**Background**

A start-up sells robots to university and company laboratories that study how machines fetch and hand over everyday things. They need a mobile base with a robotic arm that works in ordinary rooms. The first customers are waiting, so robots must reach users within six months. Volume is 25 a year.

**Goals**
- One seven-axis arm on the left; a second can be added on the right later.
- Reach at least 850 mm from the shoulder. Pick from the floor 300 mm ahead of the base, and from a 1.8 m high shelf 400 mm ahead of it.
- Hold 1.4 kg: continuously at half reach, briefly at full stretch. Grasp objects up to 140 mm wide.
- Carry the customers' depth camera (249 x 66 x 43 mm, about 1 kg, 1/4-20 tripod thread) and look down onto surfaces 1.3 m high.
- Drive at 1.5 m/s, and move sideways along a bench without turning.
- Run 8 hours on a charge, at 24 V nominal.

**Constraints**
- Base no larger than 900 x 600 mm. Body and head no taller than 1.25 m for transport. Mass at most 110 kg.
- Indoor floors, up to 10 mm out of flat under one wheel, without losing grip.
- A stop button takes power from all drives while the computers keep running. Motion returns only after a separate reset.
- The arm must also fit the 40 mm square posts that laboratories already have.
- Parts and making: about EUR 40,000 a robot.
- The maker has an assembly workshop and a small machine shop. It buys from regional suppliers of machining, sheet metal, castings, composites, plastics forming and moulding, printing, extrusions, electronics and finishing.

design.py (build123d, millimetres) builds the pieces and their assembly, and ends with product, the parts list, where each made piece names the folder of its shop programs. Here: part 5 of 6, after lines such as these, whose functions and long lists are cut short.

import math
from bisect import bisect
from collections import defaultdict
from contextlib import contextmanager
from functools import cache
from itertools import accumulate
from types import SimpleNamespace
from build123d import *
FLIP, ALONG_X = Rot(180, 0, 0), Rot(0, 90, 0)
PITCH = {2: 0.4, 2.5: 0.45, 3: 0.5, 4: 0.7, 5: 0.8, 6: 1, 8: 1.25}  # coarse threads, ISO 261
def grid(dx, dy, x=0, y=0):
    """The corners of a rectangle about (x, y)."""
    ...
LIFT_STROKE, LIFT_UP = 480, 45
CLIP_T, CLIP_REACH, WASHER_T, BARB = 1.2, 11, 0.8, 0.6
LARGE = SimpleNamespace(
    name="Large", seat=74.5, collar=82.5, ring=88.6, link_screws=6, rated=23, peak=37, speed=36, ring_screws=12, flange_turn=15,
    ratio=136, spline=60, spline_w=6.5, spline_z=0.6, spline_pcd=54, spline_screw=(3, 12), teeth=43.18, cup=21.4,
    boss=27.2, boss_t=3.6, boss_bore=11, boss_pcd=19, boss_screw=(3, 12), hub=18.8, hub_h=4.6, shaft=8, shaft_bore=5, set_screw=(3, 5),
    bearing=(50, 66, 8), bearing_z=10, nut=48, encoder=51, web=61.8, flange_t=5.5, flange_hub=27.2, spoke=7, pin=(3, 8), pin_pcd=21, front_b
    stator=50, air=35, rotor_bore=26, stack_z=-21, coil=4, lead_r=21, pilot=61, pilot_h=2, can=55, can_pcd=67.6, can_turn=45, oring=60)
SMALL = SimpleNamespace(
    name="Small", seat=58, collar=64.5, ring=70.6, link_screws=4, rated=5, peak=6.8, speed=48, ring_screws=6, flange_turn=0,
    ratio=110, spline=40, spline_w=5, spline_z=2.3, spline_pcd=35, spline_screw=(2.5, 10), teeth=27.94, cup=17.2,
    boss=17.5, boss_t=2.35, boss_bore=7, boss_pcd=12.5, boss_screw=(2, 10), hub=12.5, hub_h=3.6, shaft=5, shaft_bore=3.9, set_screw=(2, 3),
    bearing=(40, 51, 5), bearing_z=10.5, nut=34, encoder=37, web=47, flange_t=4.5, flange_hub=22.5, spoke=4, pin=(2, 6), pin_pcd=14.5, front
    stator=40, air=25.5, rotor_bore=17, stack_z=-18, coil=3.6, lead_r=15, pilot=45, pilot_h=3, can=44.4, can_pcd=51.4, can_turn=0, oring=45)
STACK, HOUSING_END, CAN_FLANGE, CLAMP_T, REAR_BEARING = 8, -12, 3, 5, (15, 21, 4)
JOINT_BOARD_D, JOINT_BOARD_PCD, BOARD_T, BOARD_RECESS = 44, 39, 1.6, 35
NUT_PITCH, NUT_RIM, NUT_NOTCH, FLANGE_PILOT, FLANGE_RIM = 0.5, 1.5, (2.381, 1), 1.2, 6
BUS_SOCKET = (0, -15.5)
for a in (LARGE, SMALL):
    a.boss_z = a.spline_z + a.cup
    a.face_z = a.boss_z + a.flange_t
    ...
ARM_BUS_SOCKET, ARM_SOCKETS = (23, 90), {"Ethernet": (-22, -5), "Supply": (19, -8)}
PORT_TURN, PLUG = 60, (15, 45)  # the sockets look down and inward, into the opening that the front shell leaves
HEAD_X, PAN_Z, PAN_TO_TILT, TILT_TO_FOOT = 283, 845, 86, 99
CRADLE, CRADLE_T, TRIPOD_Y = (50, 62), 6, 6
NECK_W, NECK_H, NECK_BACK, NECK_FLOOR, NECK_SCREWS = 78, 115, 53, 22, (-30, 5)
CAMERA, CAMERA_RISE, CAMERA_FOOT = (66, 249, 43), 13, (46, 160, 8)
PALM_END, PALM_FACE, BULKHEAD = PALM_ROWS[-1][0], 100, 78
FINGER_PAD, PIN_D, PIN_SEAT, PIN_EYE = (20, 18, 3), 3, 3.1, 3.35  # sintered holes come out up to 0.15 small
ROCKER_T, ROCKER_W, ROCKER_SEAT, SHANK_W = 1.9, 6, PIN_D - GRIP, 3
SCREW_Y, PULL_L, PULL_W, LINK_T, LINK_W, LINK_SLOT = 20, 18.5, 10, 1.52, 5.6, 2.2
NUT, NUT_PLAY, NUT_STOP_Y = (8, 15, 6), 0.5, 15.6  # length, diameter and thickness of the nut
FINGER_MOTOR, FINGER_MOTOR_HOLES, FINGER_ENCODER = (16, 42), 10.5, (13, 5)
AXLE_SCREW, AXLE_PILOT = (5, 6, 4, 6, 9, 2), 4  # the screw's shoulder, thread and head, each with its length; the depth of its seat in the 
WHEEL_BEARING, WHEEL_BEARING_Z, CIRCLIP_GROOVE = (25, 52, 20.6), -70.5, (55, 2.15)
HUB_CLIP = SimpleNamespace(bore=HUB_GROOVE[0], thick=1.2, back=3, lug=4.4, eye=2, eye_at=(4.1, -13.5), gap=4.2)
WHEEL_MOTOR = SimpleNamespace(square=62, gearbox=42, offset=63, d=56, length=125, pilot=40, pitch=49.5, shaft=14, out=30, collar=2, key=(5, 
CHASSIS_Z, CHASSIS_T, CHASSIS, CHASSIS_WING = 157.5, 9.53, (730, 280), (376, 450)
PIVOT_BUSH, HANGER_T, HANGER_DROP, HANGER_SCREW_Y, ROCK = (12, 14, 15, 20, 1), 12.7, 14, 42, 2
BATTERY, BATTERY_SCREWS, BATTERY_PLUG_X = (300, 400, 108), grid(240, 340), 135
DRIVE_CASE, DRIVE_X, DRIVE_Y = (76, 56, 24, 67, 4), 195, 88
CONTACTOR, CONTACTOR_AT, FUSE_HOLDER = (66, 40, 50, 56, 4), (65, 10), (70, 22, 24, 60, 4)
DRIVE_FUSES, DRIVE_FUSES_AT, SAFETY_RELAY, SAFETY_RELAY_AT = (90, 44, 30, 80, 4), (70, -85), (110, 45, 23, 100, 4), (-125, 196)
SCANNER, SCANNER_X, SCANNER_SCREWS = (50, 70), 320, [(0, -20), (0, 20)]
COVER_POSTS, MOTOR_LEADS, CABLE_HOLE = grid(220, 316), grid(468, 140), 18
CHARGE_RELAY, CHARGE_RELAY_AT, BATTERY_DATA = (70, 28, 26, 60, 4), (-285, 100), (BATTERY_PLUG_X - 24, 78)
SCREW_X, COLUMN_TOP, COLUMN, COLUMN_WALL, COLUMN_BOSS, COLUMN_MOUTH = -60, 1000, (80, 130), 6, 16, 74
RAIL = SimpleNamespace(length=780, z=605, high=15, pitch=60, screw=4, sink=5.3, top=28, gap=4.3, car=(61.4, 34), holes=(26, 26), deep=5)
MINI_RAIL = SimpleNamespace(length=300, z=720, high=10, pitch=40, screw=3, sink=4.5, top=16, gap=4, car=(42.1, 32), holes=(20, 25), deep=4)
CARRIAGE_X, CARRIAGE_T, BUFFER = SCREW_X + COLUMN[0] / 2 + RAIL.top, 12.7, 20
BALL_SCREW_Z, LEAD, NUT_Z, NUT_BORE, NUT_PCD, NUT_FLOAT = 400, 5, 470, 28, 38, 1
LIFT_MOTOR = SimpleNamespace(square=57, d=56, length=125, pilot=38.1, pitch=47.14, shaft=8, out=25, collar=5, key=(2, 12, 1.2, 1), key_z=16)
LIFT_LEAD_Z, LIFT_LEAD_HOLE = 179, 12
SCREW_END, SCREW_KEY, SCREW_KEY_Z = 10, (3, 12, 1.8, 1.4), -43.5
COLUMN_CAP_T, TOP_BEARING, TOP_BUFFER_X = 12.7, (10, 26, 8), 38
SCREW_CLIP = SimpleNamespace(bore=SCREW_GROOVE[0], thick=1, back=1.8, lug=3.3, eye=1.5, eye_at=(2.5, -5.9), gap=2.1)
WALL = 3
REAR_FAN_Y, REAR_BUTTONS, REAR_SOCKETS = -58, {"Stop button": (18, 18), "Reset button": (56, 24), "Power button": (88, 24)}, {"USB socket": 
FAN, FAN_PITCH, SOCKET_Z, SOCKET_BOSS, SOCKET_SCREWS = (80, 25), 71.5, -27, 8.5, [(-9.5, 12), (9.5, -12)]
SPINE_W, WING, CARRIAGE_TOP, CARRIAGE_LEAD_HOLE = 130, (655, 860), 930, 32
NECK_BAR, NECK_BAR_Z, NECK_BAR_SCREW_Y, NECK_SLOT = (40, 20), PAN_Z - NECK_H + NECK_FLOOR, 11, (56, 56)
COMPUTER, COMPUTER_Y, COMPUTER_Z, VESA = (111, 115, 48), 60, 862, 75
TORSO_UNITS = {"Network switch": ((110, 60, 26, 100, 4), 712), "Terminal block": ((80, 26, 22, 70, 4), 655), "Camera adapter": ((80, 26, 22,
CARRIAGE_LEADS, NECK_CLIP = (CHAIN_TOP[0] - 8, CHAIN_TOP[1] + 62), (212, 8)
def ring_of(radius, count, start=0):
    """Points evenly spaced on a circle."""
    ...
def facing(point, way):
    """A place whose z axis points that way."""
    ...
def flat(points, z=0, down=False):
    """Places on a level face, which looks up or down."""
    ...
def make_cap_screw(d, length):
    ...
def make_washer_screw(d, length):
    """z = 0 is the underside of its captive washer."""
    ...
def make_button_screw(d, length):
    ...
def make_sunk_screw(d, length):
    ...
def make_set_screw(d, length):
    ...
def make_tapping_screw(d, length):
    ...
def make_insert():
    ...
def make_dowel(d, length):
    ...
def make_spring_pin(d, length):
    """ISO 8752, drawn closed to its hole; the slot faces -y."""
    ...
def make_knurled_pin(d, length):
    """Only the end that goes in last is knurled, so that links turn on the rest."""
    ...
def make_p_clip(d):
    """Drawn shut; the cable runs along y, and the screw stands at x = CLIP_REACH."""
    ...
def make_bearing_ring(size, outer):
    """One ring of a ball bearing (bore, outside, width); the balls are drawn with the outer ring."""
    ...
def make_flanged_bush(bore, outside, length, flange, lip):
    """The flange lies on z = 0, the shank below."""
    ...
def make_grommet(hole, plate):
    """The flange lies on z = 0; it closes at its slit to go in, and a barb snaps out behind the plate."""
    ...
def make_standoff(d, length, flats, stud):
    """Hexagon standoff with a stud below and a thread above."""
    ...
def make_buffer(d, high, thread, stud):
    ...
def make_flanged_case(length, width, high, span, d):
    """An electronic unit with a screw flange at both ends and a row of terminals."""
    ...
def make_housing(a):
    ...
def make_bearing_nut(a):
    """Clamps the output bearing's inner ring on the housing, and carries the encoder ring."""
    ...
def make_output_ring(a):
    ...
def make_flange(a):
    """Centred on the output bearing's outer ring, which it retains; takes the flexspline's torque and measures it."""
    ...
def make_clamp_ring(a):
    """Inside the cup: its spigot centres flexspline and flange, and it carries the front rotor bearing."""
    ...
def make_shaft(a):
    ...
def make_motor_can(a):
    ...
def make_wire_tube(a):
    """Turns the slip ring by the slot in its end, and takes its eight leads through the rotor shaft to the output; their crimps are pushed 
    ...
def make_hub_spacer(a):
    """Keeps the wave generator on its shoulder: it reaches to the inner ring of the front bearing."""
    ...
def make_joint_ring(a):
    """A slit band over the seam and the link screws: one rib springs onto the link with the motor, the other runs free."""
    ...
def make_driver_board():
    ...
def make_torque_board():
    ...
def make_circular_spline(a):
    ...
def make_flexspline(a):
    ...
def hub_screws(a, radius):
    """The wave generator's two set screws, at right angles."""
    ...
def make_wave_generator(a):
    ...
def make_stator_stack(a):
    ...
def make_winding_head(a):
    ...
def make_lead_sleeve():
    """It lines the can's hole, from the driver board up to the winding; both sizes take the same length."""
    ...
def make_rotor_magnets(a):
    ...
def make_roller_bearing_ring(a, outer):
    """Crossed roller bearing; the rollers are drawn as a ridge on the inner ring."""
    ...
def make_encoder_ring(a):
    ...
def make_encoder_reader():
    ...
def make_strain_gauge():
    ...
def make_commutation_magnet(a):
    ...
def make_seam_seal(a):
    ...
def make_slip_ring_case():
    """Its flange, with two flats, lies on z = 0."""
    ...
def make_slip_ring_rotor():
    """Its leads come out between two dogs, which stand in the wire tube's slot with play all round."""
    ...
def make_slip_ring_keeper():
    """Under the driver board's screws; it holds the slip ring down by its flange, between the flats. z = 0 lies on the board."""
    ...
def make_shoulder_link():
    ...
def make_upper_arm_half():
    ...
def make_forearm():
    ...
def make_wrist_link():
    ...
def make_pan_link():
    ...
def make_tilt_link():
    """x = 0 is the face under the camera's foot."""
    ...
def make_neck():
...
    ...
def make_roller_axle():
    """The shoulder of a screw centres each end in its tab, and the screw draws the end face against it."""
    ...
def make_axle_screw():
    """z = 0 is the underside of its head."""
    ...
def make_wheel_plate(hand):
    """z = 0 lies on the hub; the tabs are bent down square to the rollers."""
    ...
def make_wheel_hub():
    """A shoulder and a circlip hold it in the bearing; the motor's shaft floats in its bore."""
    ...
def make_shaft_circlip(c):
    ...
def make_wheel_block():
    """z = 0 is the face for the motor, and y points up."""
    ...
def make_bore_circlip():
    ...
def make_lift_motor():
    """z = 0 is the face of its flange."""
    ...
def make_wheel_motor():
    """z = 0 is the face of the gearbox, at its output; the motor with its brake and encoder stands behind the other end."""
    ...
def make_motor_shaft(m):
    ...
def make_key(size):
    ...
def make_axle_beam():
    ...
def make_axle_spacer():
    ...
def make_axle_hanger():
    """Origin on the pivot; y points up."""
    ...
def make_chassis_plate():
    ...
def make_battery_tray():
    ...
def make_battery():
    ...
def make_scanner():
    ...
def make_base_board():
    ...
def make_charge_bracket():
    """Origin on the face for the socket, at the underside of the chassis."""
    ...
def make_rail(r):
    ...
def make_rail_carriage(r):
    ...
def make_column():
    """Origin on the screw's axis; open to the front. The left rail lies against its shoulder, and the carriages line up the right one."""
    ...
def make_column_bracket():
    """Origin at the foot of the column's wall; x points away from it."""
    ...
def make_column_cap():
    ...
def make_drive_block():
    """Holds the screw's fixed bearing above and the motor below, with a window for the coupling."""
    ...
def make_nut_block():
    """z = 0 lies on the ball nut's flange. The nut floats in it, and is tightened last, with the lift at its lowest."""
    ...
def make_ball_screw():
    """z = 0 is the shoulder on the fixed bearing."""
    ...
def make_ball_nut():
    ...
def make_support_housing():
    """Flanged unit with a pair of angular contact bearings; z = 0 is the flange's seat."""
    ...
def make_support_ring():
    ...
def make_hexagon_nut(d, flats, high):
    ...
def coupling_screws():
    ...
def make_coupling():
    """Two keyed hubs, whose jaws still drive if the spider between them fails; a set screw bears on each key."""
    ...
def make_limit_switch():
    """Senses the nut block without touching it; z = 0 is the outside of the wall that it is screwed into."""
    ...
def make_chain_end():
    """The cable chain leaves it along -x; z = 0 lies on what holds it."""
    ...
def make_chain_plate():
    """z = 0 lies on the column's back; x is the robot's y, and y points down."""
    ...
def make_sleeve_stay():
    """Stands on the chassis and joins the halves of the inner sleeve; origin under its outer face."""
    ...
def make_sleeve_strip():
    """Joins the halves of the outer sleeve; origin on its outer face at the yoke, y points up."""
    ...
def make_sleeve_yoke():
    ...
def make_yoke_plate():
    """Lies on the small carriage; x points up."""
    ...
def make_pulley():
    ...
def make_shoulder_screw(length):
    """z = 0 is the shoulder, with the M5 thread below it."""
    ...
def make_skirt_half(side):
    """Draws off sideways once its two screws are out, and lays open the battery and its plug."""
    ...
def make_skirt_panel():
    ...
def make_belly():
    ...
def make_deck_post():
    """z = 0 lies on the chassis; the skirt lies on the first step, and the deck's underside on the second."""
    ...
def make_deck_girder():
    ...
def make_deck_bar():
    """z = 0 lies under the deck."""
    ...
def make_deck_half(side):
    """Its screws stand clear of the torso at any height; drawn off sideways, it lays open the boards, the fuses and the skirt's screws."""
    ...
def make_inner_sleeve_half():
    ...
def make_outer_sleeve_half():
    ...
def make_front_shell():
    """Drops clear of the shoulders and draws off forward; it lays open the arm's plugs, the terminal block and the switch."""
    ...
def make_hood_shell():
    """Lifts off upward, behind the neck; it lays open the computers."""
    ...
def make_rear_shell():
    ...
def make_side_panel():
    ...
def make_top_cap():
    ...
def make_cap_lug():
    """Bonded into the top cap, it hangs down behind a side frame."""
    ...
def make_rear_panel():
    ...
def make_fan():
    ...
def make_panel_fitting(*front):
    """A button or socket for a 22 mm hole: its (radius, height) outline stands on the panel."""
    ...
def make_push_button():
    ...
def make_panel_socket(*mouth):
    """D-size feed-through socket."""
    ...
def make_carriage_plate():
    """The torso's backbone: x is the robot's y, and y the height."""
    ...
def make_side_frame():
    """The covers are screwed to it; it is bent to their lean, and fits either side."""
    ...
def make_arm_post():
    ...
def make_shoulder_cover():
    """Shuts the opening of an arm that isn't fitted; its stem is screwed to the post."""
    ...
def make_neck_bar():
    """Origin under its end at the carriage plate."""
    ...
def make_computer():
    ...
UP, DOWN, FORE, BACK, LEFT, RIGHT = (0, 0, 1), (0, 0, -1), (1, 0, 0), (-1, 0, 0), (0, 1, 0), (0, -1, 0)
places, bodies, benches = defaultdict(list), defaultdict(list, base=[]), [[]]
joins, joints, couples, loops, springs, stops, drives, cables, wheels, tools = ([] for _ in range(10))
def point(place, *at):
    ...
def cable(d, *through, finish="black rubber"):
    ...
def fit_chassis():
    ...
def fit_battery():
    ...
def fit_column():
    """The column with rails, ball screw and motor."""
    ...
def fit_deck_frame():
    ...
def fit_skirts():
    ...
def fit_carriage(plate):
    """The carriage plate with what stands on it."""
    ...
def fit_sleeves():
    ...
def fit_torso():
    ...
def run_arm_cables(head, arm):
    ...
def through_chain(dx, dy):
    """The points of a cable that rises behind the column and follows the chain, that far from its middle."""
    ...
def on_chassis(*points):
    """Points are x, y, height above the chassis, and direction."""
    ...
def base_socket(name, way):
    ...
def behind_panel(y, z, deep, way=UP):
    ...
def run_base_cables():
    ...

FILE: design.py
def run_torso_cables(head, arm, controller):
    risen, face = Pos(0, 0, LIFT_UP), CARRIAGE_X + CARRIAGE_T
    on = lambda *points: [("lift", risen, p[:3], p[3]) for p in points]
    (switch, switch_z), (block, block_z), (_, adapter_z) = TORSO_UNITS.values()
    power, data, under, slot = face + block[2], face + switch[2], COMPUTER_Z - COMPUTER[1] / 2, NECK_BAR_Z + NECK_BAR[1] + 10
    hole, clip = (face - 6, *CARRIAGE_LEADS), NECK_BAR_Z + NECK_BAR[1] + CLIP_T + 3
    cable(8, *on_chassis(base_socket("Arm and head", RIGHT), (-85, 125, 18, (-1, -1, 0))), *through_chain(-4, -4),
          *on((hole[0], hole[1] - 4, hole[2], FORE), (62, 66, 712, DOWN), (76, 40, 672, DOWN), (power, 20, block_z + 4, BACK)))
    cable(7, *on_chassis((DRIVE_X - DRIVE_CASE[1] / 2, 5, 18, BACK), (143, 60, 24, LEFT), (95, 142, 24, BACK), (-40, 134, 24, BACK), (-95, 118, 28, (-1, -1, 0))), *through_chain(4, -4),
          *on((hole[0], hole[1], hole[2] + 8, FORE), (74, 68, 712, DOWN), (86, 42, 668, DOWN), (power, 26, block_z - 4, BACK)), finish="yellow rubber")
    cable(6, *on_chassis(base_socket("Network", (0, 1, 1)), (0, -150, 25, BACK), (-90, -128, 25, BACK), (-120, -80, 16, LEFT), (-112, 0, 20, LEFT), (-110, 60, 45, UP)), *through_chain(4, 3),
          *on((hole[0], hole[1] + 5, hole[2], FORE), (72, 62, 745, (0, -1, -1)), (data, 38, switch_z + 4, BACK)), finish="grey rubber")
    cable(4, *on((power, -20, block_z + 6, FORE), (60, -20, 676, UP), (data, -20, switch_z - 14, BACK)))
    for s in (-1, 1):
        cable(4, *on((power, 8 * s, block_z + 6, FORE), (80, 30 * s, 700, UP), (60, 45 * s, 770, UP), (face + 18, s * (COMPUTER_Y - 11), under + 8, UP)))
        cable(5, *on((data, 30 * s, switch_z + 14, FORE), (66, 34 * s, 755, UP), (face + 18, s * (COMPUTER_Y - 33), under + 8, UP)), finish="grey rubber")
    for port, start, z in zip(arm.ports, (data, power), (switch_z + 4, block_z + 2)):
        cable(5, *on((start, 12, z, FORE), (100, 20, (z + 625) / 2, (1, 0, -1))), ("lift", port, (0, 0, PLUG[1] + 12), DOWN), ("lift", port, (0, 0, PLUG[1] + 4), DOWN))
    header = lambda name: ("lift", controller, (*ARM_SOCKETS[name], BOARD_T + 6), DOWN)
    cable(5, *on((power, 14, block_z - 4, FORE), (64, 17, 618, DOWN)), header("Supply"))
    cable(5, *on((data, -38, switch_z, FORE), (72, -44, 660, DOWN), (64, -28, 612, DOWN)), header("Ethernet"), finish="grey rubber")
    cable(0.3, ("lift", controller * Rot(0, 0, ARM_BUS_SOCKET[1]), (ARM_BUS_SOCKET[0], 0, BOARD_T + 1), FORE),
          *on((60, -6, 632, FORE), (98, -34, 690, UP), (100, -34, slot - 16, UP), (140, -13, slot, FORE), (220, -11, slot, FORE), (250, 6, slot, FORE)), ("lift", head.pan.driver, (*BUS_SOCKET, BOARD_T + 1), DOWN), finish="white plastic")
    cable(4, *on((power, -14, block_z - 4, FORE), (78, -12, 600, DOWN), (power, -20, adapter_z - 4, BACK)))
    cable(4, *on((face + 18, -COMPUTER_Y - 11, under + 8, DOWN), (76, -62, 740, DOWN), (80, -50, 600, DOWN), (power, -8, adapter_z - 4, BACK)), finish="grey rubber")
    cable(6, *on((power, 16, adapter_z - 4, FORE), (92, 34, 600, UP), (98, 48, 735, UP), (135, 16, clip, FORE), (NECK_CLIP[0] - 8, NECK_CLIP[1], clip, FORE), (NECK_CLIP[0] + 6, NECK_CLIP[1], clip, FORE),
                 (HEAD_X - NECK_BACK + 5, 0, PAN_Z - 22, UP), (HEAD_X - NECK_BACK + 5, 0, PAN_Z - 5, UP), (205, 0, PAN_Z + 110, UP)),
          ("head tilt", head.camera, (-CAMERA[0] / 2 - 45, 0, CAMERA_RISE + 12), (1, 0, 0.5)), ("head tilt", head.camera, (-CAMERA[0] / 2, 0, CAMERA_RISE + CAMERA[2] / 2), FORE))
    cable(3, behind_panel(*REAR_BUTTONS["Stop button"], 40, DOWN), behind_panel(*REAR_BUTTONS["Reset button"], 40))
    cable(4, *on((power, -24, block_z, FORE), (70, -75, 720, UP), (50, -125, 785, (-1, -1, 0.3)), (face - 6, -135, 785, BACK), (-100, -125, 785, BACK), (-150, -60, 785, (-1, 2, 0))),
          behind_panel(REAR_FAN_Y, -FAN[0] / 2 + 1, WALL + FAN[1]))
    for k, y in enumerate(REAR_SOCKETS.values()):
        cable(5, *on((face + 18, COMPUTER_Y + 33, under + 8, DOWN), (face + 16, 112, 786 + 5 * k, LEFT), (face - 6, 128 + 7 * k, 792, BACK), (-110, 118 + 7 * k, 785, BACK), (-160, y + 20, 770, (-1, -1, 0))), behind_panel(y, SOCKET_Z, 24), finish="grey rubber")


def fit_robot():
    fit_chassis()
    fit_column()
    fit_deck_frame()
    fit_battery()
    fit_skirts()
    controller = fit_carriage(Pos(CARRIAGE_X, 0, LIFT_UP) * Location(Plane.YZ))
    fit_sleeves()
    head, arm = fit_torso()
    run_base_cables()
    run_torso_cables(head, arm, controller)
    run_arm_cables(head, arm)


def copies(piece, shape):
    return [place * shape for place in places[piece]]


# Entries of the list of pieces
def made(piece, material, finish, **more):
    return {piece: {"folder": piece.lower().replace(" ", "_").replace("-", "_"), "material": material, "finish": finish, **more}}


def bought(piece, name, material=None, finish=None, grams=None, threads=None, **more):
    entry = {"bought": name, "material": material, "finish": finish, "grams": grams, "threads": threads, **more}
    return {piece: {key: value for key, value in entry.items() if value}}


def female(d, where, depth, pitch=None):
    return [{"male": False, "d": d, "pitch": pitch or PITCH[d], "from": point(p), "to": point(p, 0, 0, -depth)} for p in where]


def male(d, z0, z1, pitch=None):
    return [{"male": True, "d": d, "pitch": pitch or PITCH[d], "from": [0, 0, z0], "to": [0, 0, z1]}]


def standoff(d, length, flats, stud, grams):
    threads = male(d, 0, -stud) + female(d, [Pos(0, 0, length)], min(length - 1.5, 3 * d))
    return bought(f"Standoff M{d}x{length}", f"brass standoff with stud and thread, M{d} x {length} + {stud}, hexagon {flats}", "brass", "brass", grams, threads)


if __name__ == "__main__":
    fit_robot()
    assembly = Compound(children=[
        *copies("Chassis plate", make_chassis_plate()),  # Chassis plate
        *copies("Axle beam", make_axle_beam()),  # Axle beam
        *copies("Axle spacer", make_axle_spacer()),  # Axle spacer
        *copies("Axle hanger", make_axle_hanger()),  # Axle hanger
        *copies("Axle buffer", make_buffer(30, 15, 8, 20)),  # Axle buffer
        *copies("Pivot bush", make_flanged_bush(*PIVOT_BUSH)),  # Pivot bush
        *copies("Wheel block", make_wheel_block()),  # Wheel block
        *copies("Wheel hub", make_wheel_hub()),  # Wheel hub
        *copies("Shaft circlip", make_shaft_circlip(HUB_CLIP)),  # Shaft circlip
        *copies("Right-hand wheel plate", make_wheel_plate(1)),  # Right-hand wheel plate
        *copies("Left-hand wheel plate", make_wheel_plate(-1)),  # Left-hand wheel plate
        *copies("Roller core", make_roller_core()),  # Roller core
        *copies("Roller tyre", make_roller_tyre()),  # Roller tyre
        *copies("Roller axle", make_roller_axle()),  # Roller axle
        *copies("Axle screw", make_axle_screw()),  # Axle screw
        *copies("Roller bush", make_roller_bush()),  # Roller bush
        *copies("Wheel bearing inner ring", make_bearing_ring(WHEEL_BEARING, False)),  # Wheel bearing inner ring
        *copies("Wheel bearing outer ring", make_bearing_ring(WHEEL_BEARING, True)),  # Wheel bearing outer ring
        *copies("Bore circlip", make_bore_circlip()),  # Bore circlip
        *copies("Wheel motor", make_wheel_motor()),  # Wheel motor
        *copies("Wheel motor shaft", make_motor_shaft(WHEEL_MOTOR)),  # Wheel motor shaft
        *copies("Key", make_key(WHEEL_MOTOR.key)),  # Key
        *copies("Battery tray", make_battery_tray()),  # Battery tray
        *copies("Battery", make_battery()),  # Battery
        *copies("Charge bracket", make_charge_bracket()),  # Charge bracket
        *copies("Charging socket", make_panel_fitting((14, 0), (14, 8), (10, 8), (10, 6.5), (0, 6.5))),  # Charging socket
        *copies("Panel nut", make_hexagon_nut(22, 26, 5)),  # Panel nut
        *copies("Servo drive", make_flanged_case(*DRIVE_CASE)),  # Servo drive
        *copies("Converter", make_flanged_case(*DRIVE_CASE)),  # Converter
        *copies("Contactor", make_flanged_case(*CONTACTOR)),  # Contactor
        *copies("Fuse holder", make_flanged_case(*FUSE_HOLDER)),  # Fuse holder
        *copies("Bus block", make_flanged_case(*FUSE_HOLDER)),  # Bus block
        *copies("Drive fuse block", make_flanged_case(*DRIVE_FUSES)),  # Drive fuse block
        *copies("Safety relay", make_flanged_case(*SAFETY_RELAY)),  # Safety relay
        *copies("Charge relay", make_flanged_case(*CHARGE_RELAY)),  # Charge relay
        *copies("Chassis grommet", make_grommet(CABLE_HOLE, CHASSIS_T)),  # Chassis grommet
        *copies("Column grommet", make_grommet(LIFT_LEAD_HOLE, COLUMN_WALL)),  # Column grommet
        *copies("Carriage grommet", make_grommet(CARRIAGE_LEAD_HOLE, CARRIAGE_T)),  # Carriage grommet
        *copies("Power board", make_base_board()),  # Power board
        *copies("Base controller board", make_base_board()),  # Base controller board
        *copies("Laser scanner", make_scanner()),  # Laser scanner
        *copies("Left skirt half", make_skirt_half(1)),  # Left skirt half
        *copies("Right skirt half", make_skirt_half(-1)),  # Right skirt half
        *copies("Skirt panel", make_skirt_panel()),  # Skirt panel
        *copies("Deck underside", make_belly()),  # Deck underside
        *copies("Deck post", make_deck_post()),  # Deck post
        *copies("Deck girder", make_deck_girder()),  # Deck girder
        *copies("Deck bar", make_deck_bar()),  # Deck bar
        *copies("Left deck half", make_deck_half(1)),  # Left deck half
        *copies("Right deck half", make_deck_half(-1)),  # Right deck half
        *copies("Column", make_column()),  # Column
        *copies("Column bracket", make_column_bracket()),  # Column bracket
        *copies("Column cap", make_column_cap()),  # Column cap
        *copies("Drive block", make_drive_block()),  # Drive block
        *copies("Nut block", make_nut_block()),  # Nut block
        *copies("Lift rail", make_rail(RAIL)),  # Lift rail
        *copies("Lift rail carriage", make_rail_carriage(RAIL)),  # Lift rail carriage
        *copies("Sleeve rail", make_rail(MINI_RAIL)),  # Sleeve rail
        *copies("Sleeve rail carriage", make_rail_carriage(MINI_RAIL)),  # Sleeve rail carriage
        *copies("Ball screw", make_ball_screw()),  # Ball screw
        *copies("Ball nut", make_ball_nut()),  # Ball nut
        *copies("Screw support housing", make_support_housing()),  # Screw support housing
        *copies("Screw support inner ring", make_support_ring()),  # Screw support inner ring
        *copies("Lock nut", make_hexagon_nut(12, 18, 6)),  # Lock nut
        *copies("Coupling", make_coupling()),  # Coupling
        *copies("Key 2x12", make_key(LIFT_MOTOR.key)),  # Key 2x12
        *copies("Key 3x12", make_key(SCREW_KEY)),  # Key 3x12
        *copies("Lift motor", make_lift_motor()),  # Lift motor
        *copies("Lift motor shaft", make_motor_shaft(LIFT_MOTOR)),  # Lift motor shaft
        *copies("Top bearing inner ring", make_bearing_ring(TOP_BEARING, False)),  # Top bearing inner ring
        *copies("Top bearing outer ring", make_bearing_ring(TOP_BEARING, True)),  # Top bearing outer ring
        *copies("Screw circlip", make_shaft_circlip(SCREW_CLIP)),  # Screw circlip
        *copies("Lift buffer", make_buffer(20, BUFFER, 6, 10)),  # Lift buffer
        *copies("Limit switch", make_limit_switch()),  # Limit switch
        *copies("Cable chain end", make_chain_end()),  # Cable chain end
        *copies("Chain plate", make_chain_plate()),  # Chain plate
        *copies("Sleeve stay", make_sleeve_stay()),  # Sleeve stay
        *copies("Sleeve strip", make_sleeve_strip()),  # Sleeve strip
        *copies("Sleeve yoke", make_sleeve_yoke()),  # Sleeve yoke
        *copies("Yoke plate", make_yoke_plate()),  # Yoke plate
        *copies("Pulley", make_pulley()),  # Pulley
        *copies("Shoulder screw 6x10", make_shoulder_screw(10)),  # Shoulder screw 6x10
        *copies("Shoulder screw 6x16", make_shoulder_screw(16)),  # Shoulder screw 6x16
        *copies("Inner sleeve half", make_inner_sleeve_half()),  # Inner sleeve half
        *copies("Outer sleeve half", make_outer_sleeve_half()),  # Outer sleeve half
        *copies("Carriage plate", make_carriage_plate()),  # Carriage plate
        *copies("Side frame", make_side_frame()),  # Side frame
        *copies("Arm post", make_arm_post()),  # Arm post
        *copies("Neck bar", make_neck_bar()),  # Neck bar
        *copies("Cable clip", make_p_clip(6)),  # Cable clip
        *copies("Computer", make_computer()),  # Computer
        *copies("Network switch", make_flanged_case(*TORSO_UNITS["Network switch"][0])),  # Network switch
        *copies("Terminal block", make_flanged_case(*TORSO_UNITS["Terminal block"][0])),  # Terminal block
        *copies("Camera adapter", make_flanged_case(*TORSO_UNITS["Camera adapter"][0])),  # Camera adapter
        *copies("Front shell", make_front_shell()),  # Front shell
        *copies("Hood shell", make_hood_shell()),  # Hood shell
        *copies("Rear shell", make_rear_shell()),  # Rear shell
        *copies("Side panel", make_side_panel()),  # Side panel
        *copies("Top cap", make_top_cap()),  # Top cap
        *copies("Cap lug", make_cap_lug()),  # Cap lug
        *copies("Shoulder cover", make_shoulder_cover()),  # Shoulder cover
        *copies("Rear panel", make_rear_panel()),  # Rear panel
        *copies("Insert M4x6", make_insert()),  # Insert M4x6
        *copies("Fan", make_fan()),  # Fan
        *copies("Stop button", make_panel_fitting((14.75, 0), (14.75, 11, 1), (9, 11), (9, 20), (20, 20, 1.5), (20, 39, 8), (0, 39))),  # Stop button
        *copies("Reset button", make_push_button()),  # Reset button
        *copies("Power button", make_push_button()),  # Power button
        *copies("USB socket", make_panel_socket(13.2, 5.8)),  # USB socket
        *copies("HDMI socket", make_panel_socket(14.1, 4.6)),  # HDMI socket
        *copies("Ethernet socket", make_panel_socket(11.8, 10)),  # Ethernet socket
        *copies("Neck", make_neck()),  # Neck
        *copies("Pan link", make_pan_link()),  # Pan link
        *copies("Tilt link", make_tilt_link()),  # Tilt link
        *copies("Depth camera", make_camera()),  # Depth camera
        *copies("Camera window", make_camera_window()),  # Camera window
        *copies("Tripod screw", make_cap_screw(6.35, 12.7)),  # Tripod screw
        *copies("Arm foot", make_arm_foot()),  # Arm foot
        *copies("Arm base", make_arm_base()),  # Arm base
        *copies("Arm controller board", make_arm_board()),  # Arm controller board
        *copies("Arm socket", make_round_socket(9)),  # Arm socket
        *copies("Arm data socket", make_round_socket(8)),  # Arm data socket
        *copies("Arm socket nut", make_hexagon_nut(12, 14, 3)),  # Arm socket nut
        *copies("Arm plug", make_round_plug()),  # Arm plug
        *copies("Arm data plug", make_round_plug()),  # Arm data plug
        *copies("Shoulder link", make_shoulder_link()),  # Shoulder link
        *copies("Upper arm half", make_upper_arm_half()),  # Upper arm half
        *copies("Forearm", make_forearm()),  # Forearm
        *copies("Wrist link", make_wrist_link()),  # Wrist link
        *copies("Palm", make_palm()),  # Palm
        *copies("Palm frame", make_palm_frame()),  # Palm frame
        *copies("Palm cap", make_palm_cap()),  # Palm cap
        *copies("Inner finger", make_inner_finger()),  # Inner finger
        *copies("Outer finger", make_outer_finger()),  # Outer finger
        *copies("Finger pad", make_finger_pad()),  # Finger pad
        *copies("Pull link", make_pull_link()),  # Pull link
        *copies("Curl link", make_curl_link()),  # Curl link
        *copies("Rocker plate", make_rocker_plate()),  # Rocker plate
        *copies("Finger spring", make_finger_spring()),  # Finger spring
        *copies("Finger nut", make_finger_nut()),  # Finger nut
        *copies("Knurled pin 3x14", make_knurled_pin(PIN_D, 14)),  # Knurled pin 3x14
        *copies("Knurled pin 3x22", make_knurled_pin(PIN_D, 22)),  # Knurled pin 3x22

        *copies("Finger motor", make_finger_motor()),  # Finger motor
        *copies("Finger screw", make_finger_screw()),  # Finger screw
        *copies("Hand board", make_hand_board()),  # Hand board
        *copies("Large housing", make_housing(LARGE)),  # Large housing
        *copies("Large bearing nut", make_bearing_nut(LARGE)),  # Large bearing nut
        *copies("Large output ring", make_output_ring(LARGE)),  # Large output ring
        *copies("Large torque flange", make_flange(LARGE)),  # Large torque flange
        *copies("Large clamp ring", make_clamp_ring(LARGE)),  # Large clamp ring
        *copies("Large motor can", make_motor_can(LARGE)),  # Large motor can
        *copies("Large rotor shaft", make_shaft(LARGE)),  # Large rotor shaft
        *copies("Large hub spacer", make_hub_spacer(LARGE)),  # Large hub spacer
        *copies("Large wire tube", make_wire_tube(LARGE)),  # Large wire tube
        *copies("Large joint ring", make_joint_ring(LARGE)),  # Large joint ring
        *copies("Large circular spline", make_circular_spline(LARGE)),  # Large circular spline
        *copies("Large flexspline", make_flexspline(LARGE)),  # Large flexspline
        *copies("Large wave generator", make_wave_generator(LARGE)),  # Large wave generator
        *copies("Large stator", make_stator_stack(LARGE)),  # Large stator
        *copies("Large winding head", make_winding_head(LARGE)),  # Large winding head
        *copies("Large rotor", make_rotor_magnets(LARGE)),  # Large rotor
        *copies("Large output bearing inner ring", make_roller_bearing_ring(LARGE, False)),  # Large output bearing inner ring
        *copies("Large output bearing outer ring", make_roller_bearing_ring(LARGE, True)),  # Large output bearing outer ring
        *copies("Large front bearing inner ring", make_bearing_ring(LARGE.front_bearing, False)),  # Large front bearing inner ring
        *copies("Large front bearing outer ring", make_bearing_ring(LARGE.front_bearing, True)),  # Large front bearing outer ring
        *copies("Large rear bearing inner ring", make_bearing_ring(REAR_BEARING, False)),  # Large rear bearing inner ring
        *copies("Large rear bearing outer ring", make_bearing_ring(REAR_BEARING, True)),  # Large rear bearing outer ring
        *copies("Large encoder ring", make_encoder_ring(LARGE)),  # Large encoder ring
        *copies("Large commutation magnet", make_commutation_magnet(LARGE)),  # Large commutation magnet
        *copies("Large seal", make_seam_seal(LARGE)),  # Large seal
        *copies("Small housing", make_housing(SMALL)),  # Small housing
        *copies("Small bearing nut", make_bearing_nut(SMALL)),  # Small bearing nut
        *copies("Small output ring", make_output_ring(SMALL)),  # Small output ring
        *copies("Small torque flange", make_flange(SMALL)),  # Small torque flange
        *copies("Small clamp ring", make_clamp_ring(SMALL)),  # Small clamp ring
        *copies("Small motor can", make_motor_can(SMALL)),  # Small motor can
        *copies("Small rotor shaft", make_shaft(SMALL)),  # Small rotor shaft
        *copies("Small hub spacer", make_hub_spacer(SMALL)),  # Small hub spacer
        *copies("Small wire tube", make_wire_tube(SMALL)),  # Small wire tube
        *copies("Small joint ring", make_joint_ring(SMALL)),  # Small joint ring
        *copies("Small circular spline", make_circular_spline(SMALL)),  # Small circular spline
        *copies("Small flexspline", make_flexspline(SMALL)),  # Small flexspline
        *copies("Small wave generator", make_wave_generator(SMALL)),  # Small wave generator
        *copies("Small stator", make_stator_stack(SMALL)),  # Small stator
        *copies("Small winding head", make_winding_head(SMALL)),  # Small winding head
        *copies("Small rotor", make_rotor_magnets(SMALL)),  # Small rotor
        *copies("Small output bearing inner ring", make_roller_bearing_ring(SMALL, False)),  # Small output bearing inner ring
        *copies("Small output bearing outer ring", make_roller_bearing_ring(SMALL, True)),  # Small output bearing outer ring
        *copies("Small front bearing inner ring", make_bearing_ring(SMALL.front_bearing, False)),  # Small front bearing inner ring
        *copies("Small front bearing outer ring", make_bearing_ring(SMALL.front_bearing, True)),  # Small front bearing outer ring
        *copies("Small rear bearing inner ring", make_bearing_ring(REAR_BEARING, False)),  # Small rear bearing inner ring
        *copies("Small rear bearing outer ring", make_bearing_ring(REAR_BEARING, True)),  # Small rear bearing outer ring
        *copies("Small encoder ring", make_encoder_ring(SMALL)),  # Small encoder ring
        *copies("Small commutation magnet", make_commutation_magnet(SMALL)),  # Small commutation magnet
        *copies("Small seal", make_seam_seal(SMALL)),  # Small seal
        *copies("Encoder reader", make_encoder_reader()),  # Encoder reader
        *copies("Strain gauge", make_strain_gauge()),  # Strain gauge
        *copies("Lead sleeve", make_lead_sleeve()),  # Lead sleeve
        *copies("Slip ring case", make_slip_ring_case()),  # Slip ring case
        *copies("Slip ring rotor", make_slip_ring_rotor()),  # Slip ring rotor
        *copies("Slip ring keeper", make_slip_ring_keeper()),  # Slip ring keeper
        *copies("Joint driver board", make_driver_board()),  # Joint driver board
        *copies("Torque board", make_torque_board()),  # Torque board
        *copies("Washer screw M4x18", make_washer_screw(4, 18)),  # Washer screw M4x18
        *copies("Standoff M3x6", make_standoff(3, 6, 5.5, 6)),  # Standoff M3x6
        *copies("Standoff M3x8", make_standoff(3, 8, 5.5, 6)),  # Standoff M3x8
        *copies("Standoff M6x35", make_standoff(6, 35, 10, 10)),  # Standoff M6x35
        *copies("Button screw M4x8", make_button_screw(4, 8)),  # Button screw M4x8
        *copies("Button screw M4x10", make_button_screw(4, 10)),  # Button screw M4x10
        *copies("Button screw M4x12", make_button_screw(4, 12)),  # Button screw M4x12
        *copies("Button screw M5x12", make_button_screw(5, 12)),  # Button screw M5x12
        *copies("Button screw M6x12", make_button_screw(6, 12)),  # Button screw M6x12
        *copies("Cap screw M2x5", make_cap_screw(2, 5)),  # Cap screw M2x5
        *copies("Cap screw M2x10", make_cap_screw(2, 10)),  # Cap screw M2x10
        *copies("Cap screw M2.5x8", make_cap_screw(2.5, 8)),  # Cap screw M2.5x8
        *copies("Cap screw M2.5x10", make_cap_screw(2.5, 10)),  # Cap screw M2.5x10
        *copies("Cap screw M3x5", make_cap_screw(3, 5)),  # Cap screw M3x5
        *copies("Cap screw M3x6", make_cap_screw(3, 6)),  # Cap screw M3x6
        *copies("Cap screw M3x8", make_cap_screw(3, 8)),  # Cap screw M3x8
        *copies("Cap screw M3x12", make_cap_screw(3, 12)),  # Cap screw M3x12
        *copies("Cap screw M3x14", make_cap_screw(3, 14)),  # Cap screw M3x14
        *copies("Cap screw M4x10", make_cap_screw(4, 10)),  # Cap screw M4x10
        *copies("Cap screw M4x16", make_cap_screw(4, 16)),  # Cap screw M4x16
        *copies("Cap screw M4x20", make_cap_screw(4, 20)),  # Cap screw M4x20
        *copies("Cap screw M5x14", make_cap_screw(5, 14)),  # Cap screw M5x14
        *copies("Cap screw M5x16", make_cap_screw(5, 16)),  # Cap screw M5x16
        *copies("Cap screw M5x20", make_cap_screw(5, 20)),  # Cap screw M5x20
        *copies("Cap screw M5x50", make_cap_screw(5, 50)),  # Cap screw M5x50
        *copies("Cap screw M6x14", make_cap_screw(6, 14)),  # Cap screw M6x14
        *copies("Cap screw M6x16", make_cap_screw(6, 16)),  # Cap screw M6x16
        *copies("Cap screw M6x20", make_cap_screw(6, 20)),  # Cap screw M6x20
        *copies("Cap screw M6x25", make_cap_screw(6, 25)),  # Cap screw M6x25
        *copies("Cap screw M6x30", make_cap_screw(6, 30)),  # Cap screw M6x30
        *copies("Cap screw M6x35", make_cap_screw(6, 35)),  # Cap screw M6x35
        *copies("Cap screw M6x60", make_cap_screw(6, 60)),  # Cap screw M6x60
        *copies("Cap screw M8x25", make_cap_screw(8, 25)),  # Cap screw M8x25
        *copies("Cap screw M8x45", make_cap_screw(8, 45)),  # Cap screw M8x45
        *copies("Dowel 3x6", make_dowel(PIN_D, ROCKER_W)),  # Dowel 3x6
        *copies("Dowel 3x10", make_dowel(PIN_D, PULL_W)),  # Dowel 3x10
        *copies("Dowel 12x80", make_dowel(12, 80)),  # Dowel 12x80
        *copies("Spring pin 2x6", make_spring_pin(*SMALL.pin)),  # Spring pin 2x6
        *copies("Spring pin 3x8", make_spring_pin(*LARGE.pin)),  # Spring pin 3x8
        *copies("Set screw M2x3", make_set_screw(2, 3)),  # Set screw M2x3
        *copies("Set screw M3x5", make_set_screw(3, 5)),  # Set screw M3x5
        *copies("Set screw M4x6", make_set_screw(4, 6)),  # Set screw M4x6
        *copies("Set screw M5x8", make_set_screw(5, 8)),  # Set screw M5x8
        *copies("Sunk screw M2x6", make_sunk_screw(2, 6)),  # Sunk screw M2x6
        *copies("Sunk screw M2x10", make_sunk_screw(2, 10)),  # Sunk screw M2x10
        *copies("Sunk screw M3x8", make_sunk_screw(3, 8)),  # Sunk screw M3x8
        *copies("Sunk screw M3x12", make_sunk_screw(3, 12)),  # Sunk screw M3x12
        *copies("Sunk screw M4x10", make_sunk_screw(4, 10)),  # Sunk screw M4x10
        *copies("Sunk screw M4x12", make_sunk_screw(4, 12)),  # Sunk screw M4x12
        *copies("Sunk screw M4x20", make_sunk_screw(4, 20)),  # Sunk screw M4x20
        *copies("Sunk screw M6x16", make_sunk_screw(6, 16)),  # Sunk screw M6x16
        *copies("Tapping screw 2.2x6.5", make_tapping_screw(2.2, 6.5)),  # Tapping screw 2.2x6.5
        *copies("Tapping screw 2.2x9.5", make_tapping_screw(2.2, 9.5)),  # Tapping screw 2.2x9.5
        *copies("Tapping screw 2.9x9.5", make_tapping_screw(2.9, 9.5)),  # Tapping screw 2.9x9.5
        *copies("Tapping screw 2.9x13", make_tapping_screw(2.9, 13)),  # Tapping screw 2.9x13
    ])

    ALUMINIUM, HARD_ALUMINIUM, SHEET, STAINLESS, NYLON = "aluminium 6061-T6", "aluminium 7075-T6", "aluminium 5052-H32", "stainless steel 303", "PA12"
    CASTING, PAINT = "aluminium A356", "#1e1f21 paint"
    COVER, BLACK, GREY = "#26282a plastic", "#1e1f21 plastic", "#77787b plastic"
    WHEEL_DRIVE = "brushless servo motor 57 mm, 24 V 150 W, with encoder and spring brake, on a flat parallel-shaft gearbox 12 to 1, 250 rpm, 5 N m (brake slips at 2.5 to 3.2 N m at the output)"
    LIFT_DRIVE = "brushless servo motor 57 mm, 24 V 100 W, 0.64 N m, with keyed shaft, encoder and spring brake"
    FINGER_DRIVE = "planetary gear motor 16 mm, 24 V 6 W, 600 rpm, 0.07 N m, 0.1 peak, with encoder and lead screw M4 in its own radial and thrust bearings, 300 N"
    LIFT_GUIDE, SLEEVE_GUIDE = "profile rail and carriage 15, standard, 780 long, 11.4 kN", "profile rail and carriage miniature 15, standard, 300 long, 4.61 kN"
    BALL_SCREW, SCREW_SUPPORT = "ball screw and nut 16 x 5, thread 600 long, keyed end, 13.5 kN", "fixed bearing unit FK12 for a ball screw, two angular contact bearings"
    # The reducers have the outer sizes of the standard sets, with teeth cut to order for these ratios and three pin holes (H12) in the cup's boss
    LARGE_REDUCER, SMALL_REDUCER = "strain wave reducer, cup component set 17, 136 to 1", "strain wave reducer, cup component set 11, 110 to 1"
    LARGE_MOTOR, SMALL_MOTOR = "frameless torque motor 50 x 8, bore 26, 24 V, 0.25 N m at 2.9 A, 0.4 N m peak", "frameless torque motor 40 x 8, bore 17, 24 V, 0.12 N m at 2 A"
    LARGE_BEARING, SMALL_BEARING = "crossed roller bearing 50 x 66 x 8", "crossed roller bearing 40 x 51 x 5"
    RING_MAGNET = "ring magnet 16 x 9 x 3, magnetised across"
    SLIP_RING, DEPTH_CAMERA = "capsule slip ring 6.5 mm, 8 ways, 2 A each, with flange, driving dogs and PTFE leads of 0.8", "time-of-flight depth and colour camera, USB 3.0, 12 V 16 W"
    grip = lambda angle, curl=0: {f"finger {k}{part}": value for k in (1, 2, 3) for part, value in (("", nut_travel(angle)), (" outer", -curl))}
    PANEL_THREAD = male(22, 0, -13, 1.5)
    STANDARDS = {"Cap screw": "ISO4762", "Button screw": "ISO7380", "Sunk screw": "ISO10642", "Set screw": "ISO4026", "Tapping screw": "TAPPING", "Dowel": "ISO2338"}
    pieces = {
        # Base
        **made("Chassis plate", ALUMINIUM, "aluminium"),
        **made("Axle beam", ALUMINIUM, "aluminium"),
        **made("Axle spacer", ALUMINIUM, "aluminium"),
        **made("Axle hanger", ALUMINIUM, "aluminium"),
        **bought("Axle buffer", "rubber buffer 30 x 15, one stud M8 x 20", "rubber", "black rubber", 28, male(8, 0, -20)),
        **bought("Pivot bush", "flanged plain bush 12 x 14 x 15, flange 20, plastic", "PA6 with solid lubricant", "dark grey plastic", 1.2),
        **made("Wheel block", ALUMINIUM, "aluminium"),
        **made("Wheel hub", HARD_ALUMINIUM, "aluminium"),
        **bought("Shaft circlip", "shaft circlip DIN 471 25 x 1.2, groove 23.9 x 1.3", "spring steel", "blackened spring steel", 1.8, flexible=True),
        **made("Right-hand wheel plate", "stainless steel 304", "stainless steel"),
        **made("Left-hand wheel plate", "stainless steel 304", "stainless steel"),
        **made("Roller core", ALUMINIUM, "aluminium"),
        **made("Roller tyre", "TPU", "#9a9a96 rubber"),
        **made("Roller axle", STAINLESS, "stainless steel"),
        **bought("Axle screw", "low-head shoulder screw 5 x 6, M4 x 6", "alloy steel", "blackened steel", 2.4, male(AXLE_SCREW[2], -AXLE_SCREW[1], -AXLE_SCREW[1] - AXLE_SCREW[3])),
        **bought("Roller bush", "wrapped flanged plain bush ISO 3547 8 x 10 x 9.5, flange 15, dry running", "PTFE-lined bronze on a steel back", "grey steel", 2.6),
        **bought("Wheel bearing inner ring", "double-row angular contact ball bearing 3205-2RS, 25 x 52 x 20.6", "bearing steel", "bright steel", 55),
        **bought("Wheel bearing outer ring", "double-row angular contact ball bearing 3205-2RS, 25 x 52 x 20.6", "bearing steel", "bright steel", 125),
        **bought("Bore circlip", "bore circlip DIN 472 52 x 2, groove 55 x 2.15", "spring steel", "blackened spring steel", 8.8, flexible=True),
        **bought("Wheel motor", WHEEL_DRIVE, "steel and aluminium", "black paint", 2300),
        **bought("Wheel motor shaft", WHEEL_DRIVE, "steel C45", "steel", 60),
        **bought("Key", "parallel key DIN6885 A 5 x 5 x 20, steel C45", "steel C45", "steel", 3.7),
        **made("Battery tray", SHEET, "aluminium"),
        **bought("Battery", "lithium iron phosphate battery 25.6 V 80 Ah, 100 A, with management board, protection, thermistors and a charge gauge on CAN", "cells in a steel case", "dark grey paint", 19000, female(6, flat(BATTERY_SCREWS, down=True), 10)),
        **made("Charge bracket", SHEET, "aluminium"),
        **bought("Charging socket", "charging socket 22 mm with a sprung shutter, 2 poles 60 V 50 A and 2 pilot contacts", "PA6", "black plastic", 45, PANEL_THREAD),
        **bought("Panel nut", "panel nut M22 x 1.5", "PA6", "grey plastic", 2, female(22, [Pos(0, 0, 5)], 5, 1.5)),
        **bought("Servo drive", "servo drive for a brushless motor, 24 V, 10 A, 25 A peak, with encoder input, brake output, quick-stop input and CAN", "aluminium case", "blue paint", 150),
        **bought("Converter", "DC/DC converter 18 to 36 V in, 12 V 17 A out", "aluminium case", "aluminium", 190),
        **bought("Contactor", "DC contactor 100 A with mirror contact, coil 24 V 2 W", "PA6 and copper", "black plastic", 190),
        **bought("Fuse holder", "fuse holder with MIDI fuse 50 A 58 V", "PA6 and copper", "black plastic", 45),
        **bought("Bus block", "covered distribution block, 2 poles, 6 ways each, 100 A", "PA6 and brass", "grey plastic", 80),
        **bought("Drive fuse block", "covered fuse block, 5 ways with 15 A blade fuses and a return bar, 32 V 100 A", "PA6 and brass", "black plastic", 110),
        **bought("Safety relay", "emergency stop relay 24 V, two channels with cross-short detection and monitored reset, contacts 6 A at once and 1 s delayed", "PA6 and copper", "yellow plastic", 180),
        **bought("Charge relay", "DC power relay, 1 NO, 70 A, coil 24 V 2 W with diode", "PA6 and copper", "black plastic", 60),
        **bought("Chassis grommet", "slit snap-in cable grommet for a 18 mm hole, bore 15", "PA6", "black plastic", 1.3, flexible=True),
        **bought("Column grommet", "slit snap-in cable grommet for a 12 mm hole, bore 9", "PA6", "black plastic", 0.6, flexible=True),
        **bought("Carriage grommet", "slit snap-in cable grommet for a 32 mm hole, bore 29", "PA6", "black plastic", 4.1, flexible=True),
        **made("Power board", "FR4", "green plastic"),
        **made("Base controller board", "FR4", "green plastic"),
        **bought("Laser scanner", "planar laser scanner, 270 degrees, 10 m, 12 V 4 W, Ethernet", "PC and aluminium", "black plastic", 130, female(3, flat(SCANNER_SCREWS, down=True), 6)),
        **made("Left skirt half", "ABS", COVER),
        **made("Right skirt half", "ABS", COVER),
        **made("Skirt panel", NYLON, COVER),
        **made("Deck underside", "ABS", COVER),
        **made("Deck post", ALUMINIUM, "aluminium"),
        **made("Deck girder", ALUMINIUM, "aluminium"),
        **made("Deck bar", ALUMINIUM, "aluminium"),
        **made("Left deck half", "ABS", COVER),
        **made("Right deck half", "ABS", COVER),
        # Lift and sleeves
        **made("Column", "aluminium 6063-T6", "aluminium"),
        **made("Column bracket", SHEET, "aluminium"),
        **made("Column cap", ALUMINIUM, "aluminium"),
        **made("Drive block", ALUMINIUM, "aluminium"),
        **made("Nut block", ALUMINIUM, "aluminium"),
        **bought("Lift rail", LIFT_GUIDE, "bearing steel", "ground steel", 1130),
        **bought("Lift rail carriage", LIFT_GUIDE, "bearing steel", "ground steel", 180, female(RAIL.screw, flat(grid(*RAIL.holes), RAIL.top), RAIL.deep)),
        **bought("Sleeve rail", SLEEVE_GUIDE, "bearing steel", "ground steel", 318),
        **bought("Sleeve rail carriage", SLEEVE_GUIDE, "bearing steel", "ground steel", 59, female(MINI_RAIL.screw, flat(grid(*MINI_RAIL.holes), MINI_RAIL.top), MINI_RAIL.deep)),
        **bought("Ball screw", BALL_SCREW, "bearing steel", "bright steel", 920, male(16, 0, COLUMN_TOP - BALL_SCREW_Z, LEAD) + male(12, -36, -22, 1)),
        **bought("Ball nut", BALL_SCREW, "bearing steel", "grey steel", 220, female(16, [Pos(0, 0, 40)], 50, LEAD)),
        **bought("Screw support housing", SCREW_SUPPORT, "steel", "blackened steel", 170),
        **bought("Screw support inner ring", SCREW_SUPPORT, "bearing steel", "bright steel", 35),
        **bought("Lock nut", "ISO4035 M12x1"),
        **bought("Coupling", "jaw coupling 25 x 38, steel hubs with keyways and set screws, bores 8 and 10, 9 N m", "steel", "blackened steel", 105, female(4, coupling_screws(), 6)),
        **bought("Key 2x12", "parallel key DIN6885 A 2 x 2 x 12, steel C45", "steel C45", "steel", 0.36),
        **bought("Key 3x12", "parallel key DIN6885 A 3 x 3 x 12, steel C45", "steel C45", "steel", 0.8),
        **bought("Lift motor", LIFT_DRIVE, "steel and aluminium", "black paint", 1500),
        **bought("Lift motor shaft", LIFT_DRIVE, "steel C45", "steel", 25),
        **bought("Top bearing inner ring", "BEARING 6000"),
        **bought("Top bearing outer ring", "BEARING 6000"),
        **bought("Screw circlip", "shaft circlip DIN 471 10 x 1, groove 9.6 x 1.1", "spring steel", "blackened spring steel", 0.34, flexible=True),
        **bought("Lift buffer", "rubber buffer 20 x 20, one stud M6 x 10", "rubber", "black rubber", 14, male(6, 0, -10)),
        **bought("Limit switch", "inductive proximity switch M8 x 1, 2 mm on all metals (factor 1), 10 to 30 V, NC, with lock nut", "brass", "nickel", 18, male(8, 0, -30, 1)),
        **bought("Cable chain end", "end bracket of a cable chain 26 x 20, bend radius 38", "PA6-GF30", "black plastic", 9),
        **made("Chain plate", ALUMINIUM, "aluminium"),
        **made("Sleeve stay", SHEET, "aluminium"),
        **made("Sleeve strip", ALUMINIUM, "aluminium"),
        **made("Sleeve yoke", ALUMINIUM, "aluminium"),
        **made("Yoke plate", ALUMINIUM, "aluminium"),
        **made("Pulley", "acetal (POM)", "white plastic"),
        **bought("Shoulder screw 6x10", "shoulder screw ISO 7379 6 x 10, M5", "alloy steel", "blackened steel", 6, male(5, 0, -9.5)),
        **bought("Shoulder screw 6x16", "shoulder screw ISO 7379 6 x 16, M5", "alloy steel", "blackened steel", 7.5, male(5, 0, -9.5)),
        **made("Inner sleeve half", "ABS", COVER),
        **made("Outer sleeve half", "ABS", COVER),
        # Torso and head
        **made("Carriage plate", ALUMINIUM, "aluminium"),
        **made("Side frame", SHEET, "aluminium"),
        **made("Arm post", ALUMINIUM, "aluminium"),
        **made("Neck bar", ALUMINIUM, "aluminium"),
        **bought("Cable clip", "nylon P-clip 6 mm, 10 wide, M4, black", "PA6", "black plastic", 0.65),
        **bought("Computer", "small computer, 16 GB, 128 GB SSD, Ethernet, wireless, USB 3.0, HDMI, 12 V 65 W", "aluminium case", "dark grey paint", 620, female(4, flat(grid(VESA, VESA), down=True), 8)),
        **bought("Network switch", "Ethernet switch, 8 ports, 12 V 4 W", "steel case", "dark blue paint", 240),
        **bought("Terminal block", "distribution block with fuses, 8 ways, 30 A", "PA6 and brass", "grey plastic", 70),
        **bought("Camera adapter", "adapter of the depth camera, 12 V and USB 3.0 in, camera lead out", "ABS", "black plastic", 60),
        **made("Front shell", "ABS", COVER),
        **made("Hood shell", "ABS", COVER),
        **made("Rear shell", "ABS", COVER),
        **made("Side panel", "ABS", COVER),
        **made("Top cap", "ABS", COVER),
        **made("Cap lug", NYLON, BLACK),
        **made("Shoulder cover", NYLON, "#141414 plastic"),
        **made("Rear panel", NYLON, BLACK),
        **bought("Insert M4x6", "INSERT M4x6"),
        **bought("Fan", "axial fan 80 x 80 x 25, 12 V 2.2 W, 64 m3/h, with threaded corners", "PBT-GF30", "black plastic", 74, female(4, flat(grid(FAN_PITCH, FAN_PITCH), down=True), FAN[1])),
        **bought("Stop button", "mushroom emergency stop switch for a 22 mm hole, latching, 2 NC, 24 V 3 A", "PA6", "red plastic", 56, PANEL_THREAD),
        **bought("Reset button", "momentary push button 22 mm, 24 V 3 A", "PA6", "blue plastic", 20, PANEL_THREAD),
        **bought("Power button", "latching push button 22 mm, 24 V 3 A", "stainless steel", "stainless steel", 30, PANEL_THREAD),
        **bought("USB socket", "feed-through socket, D size, USB 3.0 A", "zinc", "black paint", 22),
        **bought("HDMI socket", "feed-through socket, D size, HDMI", "zinc", "black paint", 22),
        **bought("Ethernet socket", "feed-through socket, D size, RJ45", "zinc", "black paint", 22),
        **made("Neck", NYLON, COVER),
        **made("Pan link", NYLON, BLACK),
        **made("Tilt link", NYLON, BLACK),
        **bought("Depth camera", DEPTH_CAMERA, "ABS and aluminium", BLACK, 950, female(6.35, flat([(0, TRIPOD_Y)], down=True), 8, 1.27)),
        **bought("Camera window", DEPTH_CAMERA, "acrylic", "glossy black plastic", 10),
        **bought("Tripod screw", "socket cap screw 1/4-20 x 1/2", "alloy steel", "blackened steel", 5, male(6.35, 0, -12.7, 1.27)),
        # Arm and hand
        **made("Arm foot", ALUMINIUM, "aluminium"),
        **made("Arm base", CASTING, PAINT),
        **made("Arm controller board", "FR4", "green plastic"),
        **bought("Arm socket", "circular connector M12, T-coded panel plug, 4 poles, 63 V 12 A", "brass", "nickel", 12, male(12, 0, -10, 1) + male(12, 11, 3.5, 1)),
        **bought("Arm data socket", "circular connector M12, D-coded panel plug for Ethernet, 4 poles", "brass", "nickel", 12, male(12, 0, -10, 1) + male(12, 11, 3.5, 1)),
        **bought("Arm socket nut", "panel nut M12 x 1", "brass", "nickel", 1.5, female(12, [Pos(0, 0, 3)], 3, 1)),
        **bought("Arm plug", "circular connector M12, T-coded cable socket, 4 poles, 63 V 12 A", "TPU and brass", "black plastic", 18, female(12, [Pos(0, 0, 4) * FLIP], 7, 1)),
        **bought("Arm data plug", "circular connector M12, D-coded cable socket for Ethernet, 4 poles", "TPU and brass", "green plastic", 18, female(12, [Pos(0, 0, 4) * FLIP], 7, 1)),
        **made("Shoulder link", CASTING, PAINT),
        **made("Upper arm half", CASTING, PAINT),
        **made("Forearm", CASTING, PAINT),
        **made("Wrist link", CASTING, PAINT),
        **made("Palm", NYLON, BLACK),
        **made("Palm frame", NYLON, BLACK),
        **made("Palm cap", NYLON, BLACK),
        **made("Inner finger", NYLON, GREY),
        **made("Outer finger", NYLON, GREY),
        **made("Finger pad", "rubber", "dark grey rubber"),
        **made("Pull link", "stainless steel 304", "stainless steel"),
        **made("Curl link", "stainless steel 304", "stainless steel"),
        **made("Rocker plate", "stainless steel 304", "stainless steel"),
        **made("Finger spring", "stainless steel 304", "stainless steel"),
        **made("Finger nut", "brass C360", "brass", threads=female(4, [facing((NUT[0] / 2, 0, 0), FORE)], NUT[0])),
        **bought("Knurled pin 3x14", "hinge pin 3 x 14 with a straight knurl 3.3 x 3 at one end, hardened", "stainless steel 420", "stainless steel", 0.8),
        **bought("Knurled pin 3x22", "hinge pin 3 x 22 with a straight knurl 3.3 x 3 at one end, hardened", "stainless steel 420", "stainless steel", 1.2),
        **bought("Finger motor", FINGER_DRIVE, "steel", "steel", 40, female(2, flat(ring_of(FINGER_MOTOR_HOLES / 2, 2, 90)), 4)),
        **bought("Finger screw", FINGER_DRIVE, "stainless steel", "stainless steel", 2, male(4, 1, PALM_FACE - BULKHEAD - 0.5)),
        **made("Hand board", "FR4", "green plastic"),
        # Actuators
        **made("Large housing", HARD_ALUMINIUM, "aluminium", threads=male(LARGE.nut, LARGE.nose_z, LARGE.bearing_top, NUT_PITCH)),
        **made("Large bearing nut", HARD_ALUMINIUM, "aluminium", threads=female(LARGE.nut, [Pos(0, 0, LARGE.nose_z)], LARGE.nose_z - LARGE.bearing_top, NUT_PITCH)),
        **made("Large output ring", HARD_ALUMINIUM, "aluminium"),
        **made("Large torque flange", HARD_ALUMINIUM, "aluminium"),
        **made("Large clamp ring", HARD_ALUMINIUM, "aluminium"),
        **made("Large motor can", ALUMINIUM, "aluminium"),
        **made("Large rotor shaft", HARD_ALUMINIUM, "aluminium"),
        **made("Large hub spacer", "stainless steel 304", "stainless steel"),
        **made("Large wire tube", "stainless steel 304", "stainless steel"),
        **made("Large joint ring", NYLON, GREY, flexible=True),
        **bought("Large circular spline", LARGE_REDUCER, "ductile iron", "grey steel", 75),
        **bought("Large flexspline", LARGE_REDUCER, "alloy steel", "bright steel", 30),
        **bought("Large wave generator", LARGE_REDUCER, "bearing steel", "steel", 45, female(LARGE.set_screw[0], hub_screws(LARGE, LARGE.hub / 2), (LARGE.hub - LARGE.shaft) / 2)),
        **bought("Large stator", LARGE_MOTOR, "electrical steel", "grey steel", 39.6),
        **bought("Large winding head", LARGE_MOTOR, "copper", "copper", 21.5),
        **bought("Large rotor", LARGE_MOTOR, "steel and magnets", "nickel", 32.5),
        **bought("Large output bearing inner ring", LARGE_BEARING, "bearing steel", "bright steel", 36),
        **bought("Large output bearing outer ring", LARGE_BEARING, "bearing steel", "bright steel", 48),
        **bought("Large front bearing inner ring", "ball bearing MR128ZZ, 8 x 12 x 3.5", "bearing steel", "bright steel", 0.4),
        **bought("Large front bearing outer ring", "ball bearing MR128ZZ, 8 x 12 x 3.5", "bearing steel", "bright steel", 0.7),
        **bought("Large rear bearing inner ring", "ball bearing 6702ZZ, 15 x 21 x 4", "bearing steel", "bright steel", 1.1),
        **bought("Large rear bearing outer ring", "ball bearing 6702ZZ, 15 x 21 x 4", "bearing steel", "bright steel", 2.2),
        **bought("Large encoder ring", "magnetic ring of an absolute encoder, bore 51", "steel and ferrite", "dark grey steel", 4.5),
        **bought("Large commutation magnet", RING_MAGNET, "neodymium", "nickel", 3.1),
        **bought("Large seal", "O-ring 60 x 1, NBR", "rubber NBR", "black rubber", 0.2),
        **made("Small housing", HARD_ALUMINIUM, "aluminium", threads=male(SMALL.nut, SMALL.nose_z, SMALL.bearing_top, NUT_PITCH)),
        **made("Small bearing nut", HARD_ALUMINIUM, "aluminium", threads=female(SMALL.nut, [Pos(0, 0, SMALL.nose_z)], SMALL.nose_z - SMALL.bearing_top, NUT_PITCH)),
        **made("Small output ring", HARD_ALUMINIUM, "aluminium"),
        **made("Small torque flange", HARD_ALUMINIUM, "aluminium"),
        **made("Small clamp ring", HARD_ALUMINIUM, "aluminium"),
        **made("Small motor can", ALUMINIUM, "aluminium"),
        **made("Small rotor shaft", STAINLESS, "stainless steel"),
        **made("Small hub spacer", "stainless steel 304", "stainless steel"),
        **made("Small wire tube", "stainless steel 304", "stainless steel"),
        **made("Small joint ring", NYLON, GREY, flexible=True),
        **bought("Small circular spline", SMALL_REDUCER, "ductile iron", "grey steel", 25),
        **bought("Small flexspline", SMALL_REDUCER, "alloy steel", "bright steel", 10),
        **bought("Small wave generator", SMALL_REDUCER, "bearing steel", "steel", 15, female(SMALL.set_screw[0], hub_screws(SMALL, SMALL.hub / 2), (SMALL.hub - SMALL.shaft) / 2)),
        **bought("Small stator", SMALL_MOTOR, "electrical steel", "grey steel", 29.5),
        **bought("Small winding head", SMALL_MOTOR, "copper", "copper", 15),
        **bought("Small rotor", SMALL_MOTOR, "steel and magnets", "nickel", 22.4),
        **bought("Small output bearing inner ring", SMALL_BEARING, "bearing steel", "bright steel", 14),
        **bought("Small output bearing outer ring", SMALL_BEARING, "bearing steel", "bright steel", 18),
        **bought("Small front bearing inner ring", "ball bearing MR85ZZ, 5 x 8 x 2.5", "bearing steel", "bright steel", 0.15),
        **bought("Small front bearing outer ring", "ball bearing MR85ZZ, 5 x 8 x 2.5", "bearing steel", "bright steel", 0.25),
        **bought("Small rear bearing inner ring", "ball bearing 6702ZZ, 15 x 21 x 4", "bearing steel", "bright steel", 1.1),
        **bought("Small rear bearing outer ring", "ball bearing 6702ZZ, 15 x 21 x 4", "bearing steel", "bright steel", 2.2),
        **bought("Small encoder ring", "magnetic ring of an absolute encoder, bore 37", "steel and ferrite", "dark grey steel", 3.3),
        **bought("Small commutation magnet", RING_MAGNET, "neodymium", "nickel", 3.1),
        **bought("Small seal", "O-ring 45 x 1, NBR", "rubber NBR", "black rubber", 0.2),
        **bought("Encoder reader", "read head of an absolute magnetic encoder, 17 bit, 3.3 V", "epoxy", "black plastic", 0.2),
        **bought("Strain gauge", "foil strain gauge 350 ohm with solder tabs", "polyimide", "amber plastic", 0.01),
        **bought("Lead sleeve", "silicone glass-fibre sleeving, bore 2.5", "silicone", "white plastic", 0.06),
        **bought("Slip ring case", SLIP_RING, "PBT-GF30", "black plastic", 1.2),
        **bought("Slip ring rotor", SLIP_RING, "brass", "gold", 0.8),
        **made("Slip ring keeper", NYLON, BLACK),
        **made("Joint driver board", "FR4", "green plastic"),
        **made("Torque board", "FR4", "green plastic"),
        # Fasteners
        **bought("Washer screw M4x18", "socket cap screw M4 x 18 with captive washer, ISO 10644", "alloy steel", "blackened steel", 2.9, male(4, 0, WASHER_T - 18)),
        **bought("Spring pin 2x6", "slotted spring pin ISO 8752 2 x 6, heavy duty, 2.82 kN", "spring steel", "oiled spring steel", 0.09, flexible=True),
        **bought("Spring pin 3x8", "slotted spring pin ISO 8752 3 x 8, heavy duty, 6.32 kN", "spring steel", "oiled spring steel", 0.26, flexible=True),
        **standoff(3, 6, 5.5, 6, 1.4),
        **standoff(3, 8, 5.5, 6, 1.7),
        **standoff(6, 35, 10, 10, 22),
        **{piece: {"bought": piece.replace(kind, code), "finish": "blackened steel"} for piece in places for kind, code in STANDARDS.items() if piece.startswith(kind)},
    }

    product = {
        "name": "Kinova MOVO mobile manipulator",
        "yearly": 25,
        "pieces": pieces,
        "bodies": bodies,
        "joins": joins,
        "joints": joints,  # reaching down, the arm can meet the deck and the skirt, and near the ends of their ranges shoulder and elbow can fold it against the torso; the controller keeps it clear
        "loops": loops,
        "couples": couples,
        "springs": springs,
        "stops": stops,
        "drives": drives,
        "tools": tools,
        "rolls": {"along": [1, 0, 0], "wheels": wheels},  # with its wheels run against each other it also moves sideways and turns on the spot
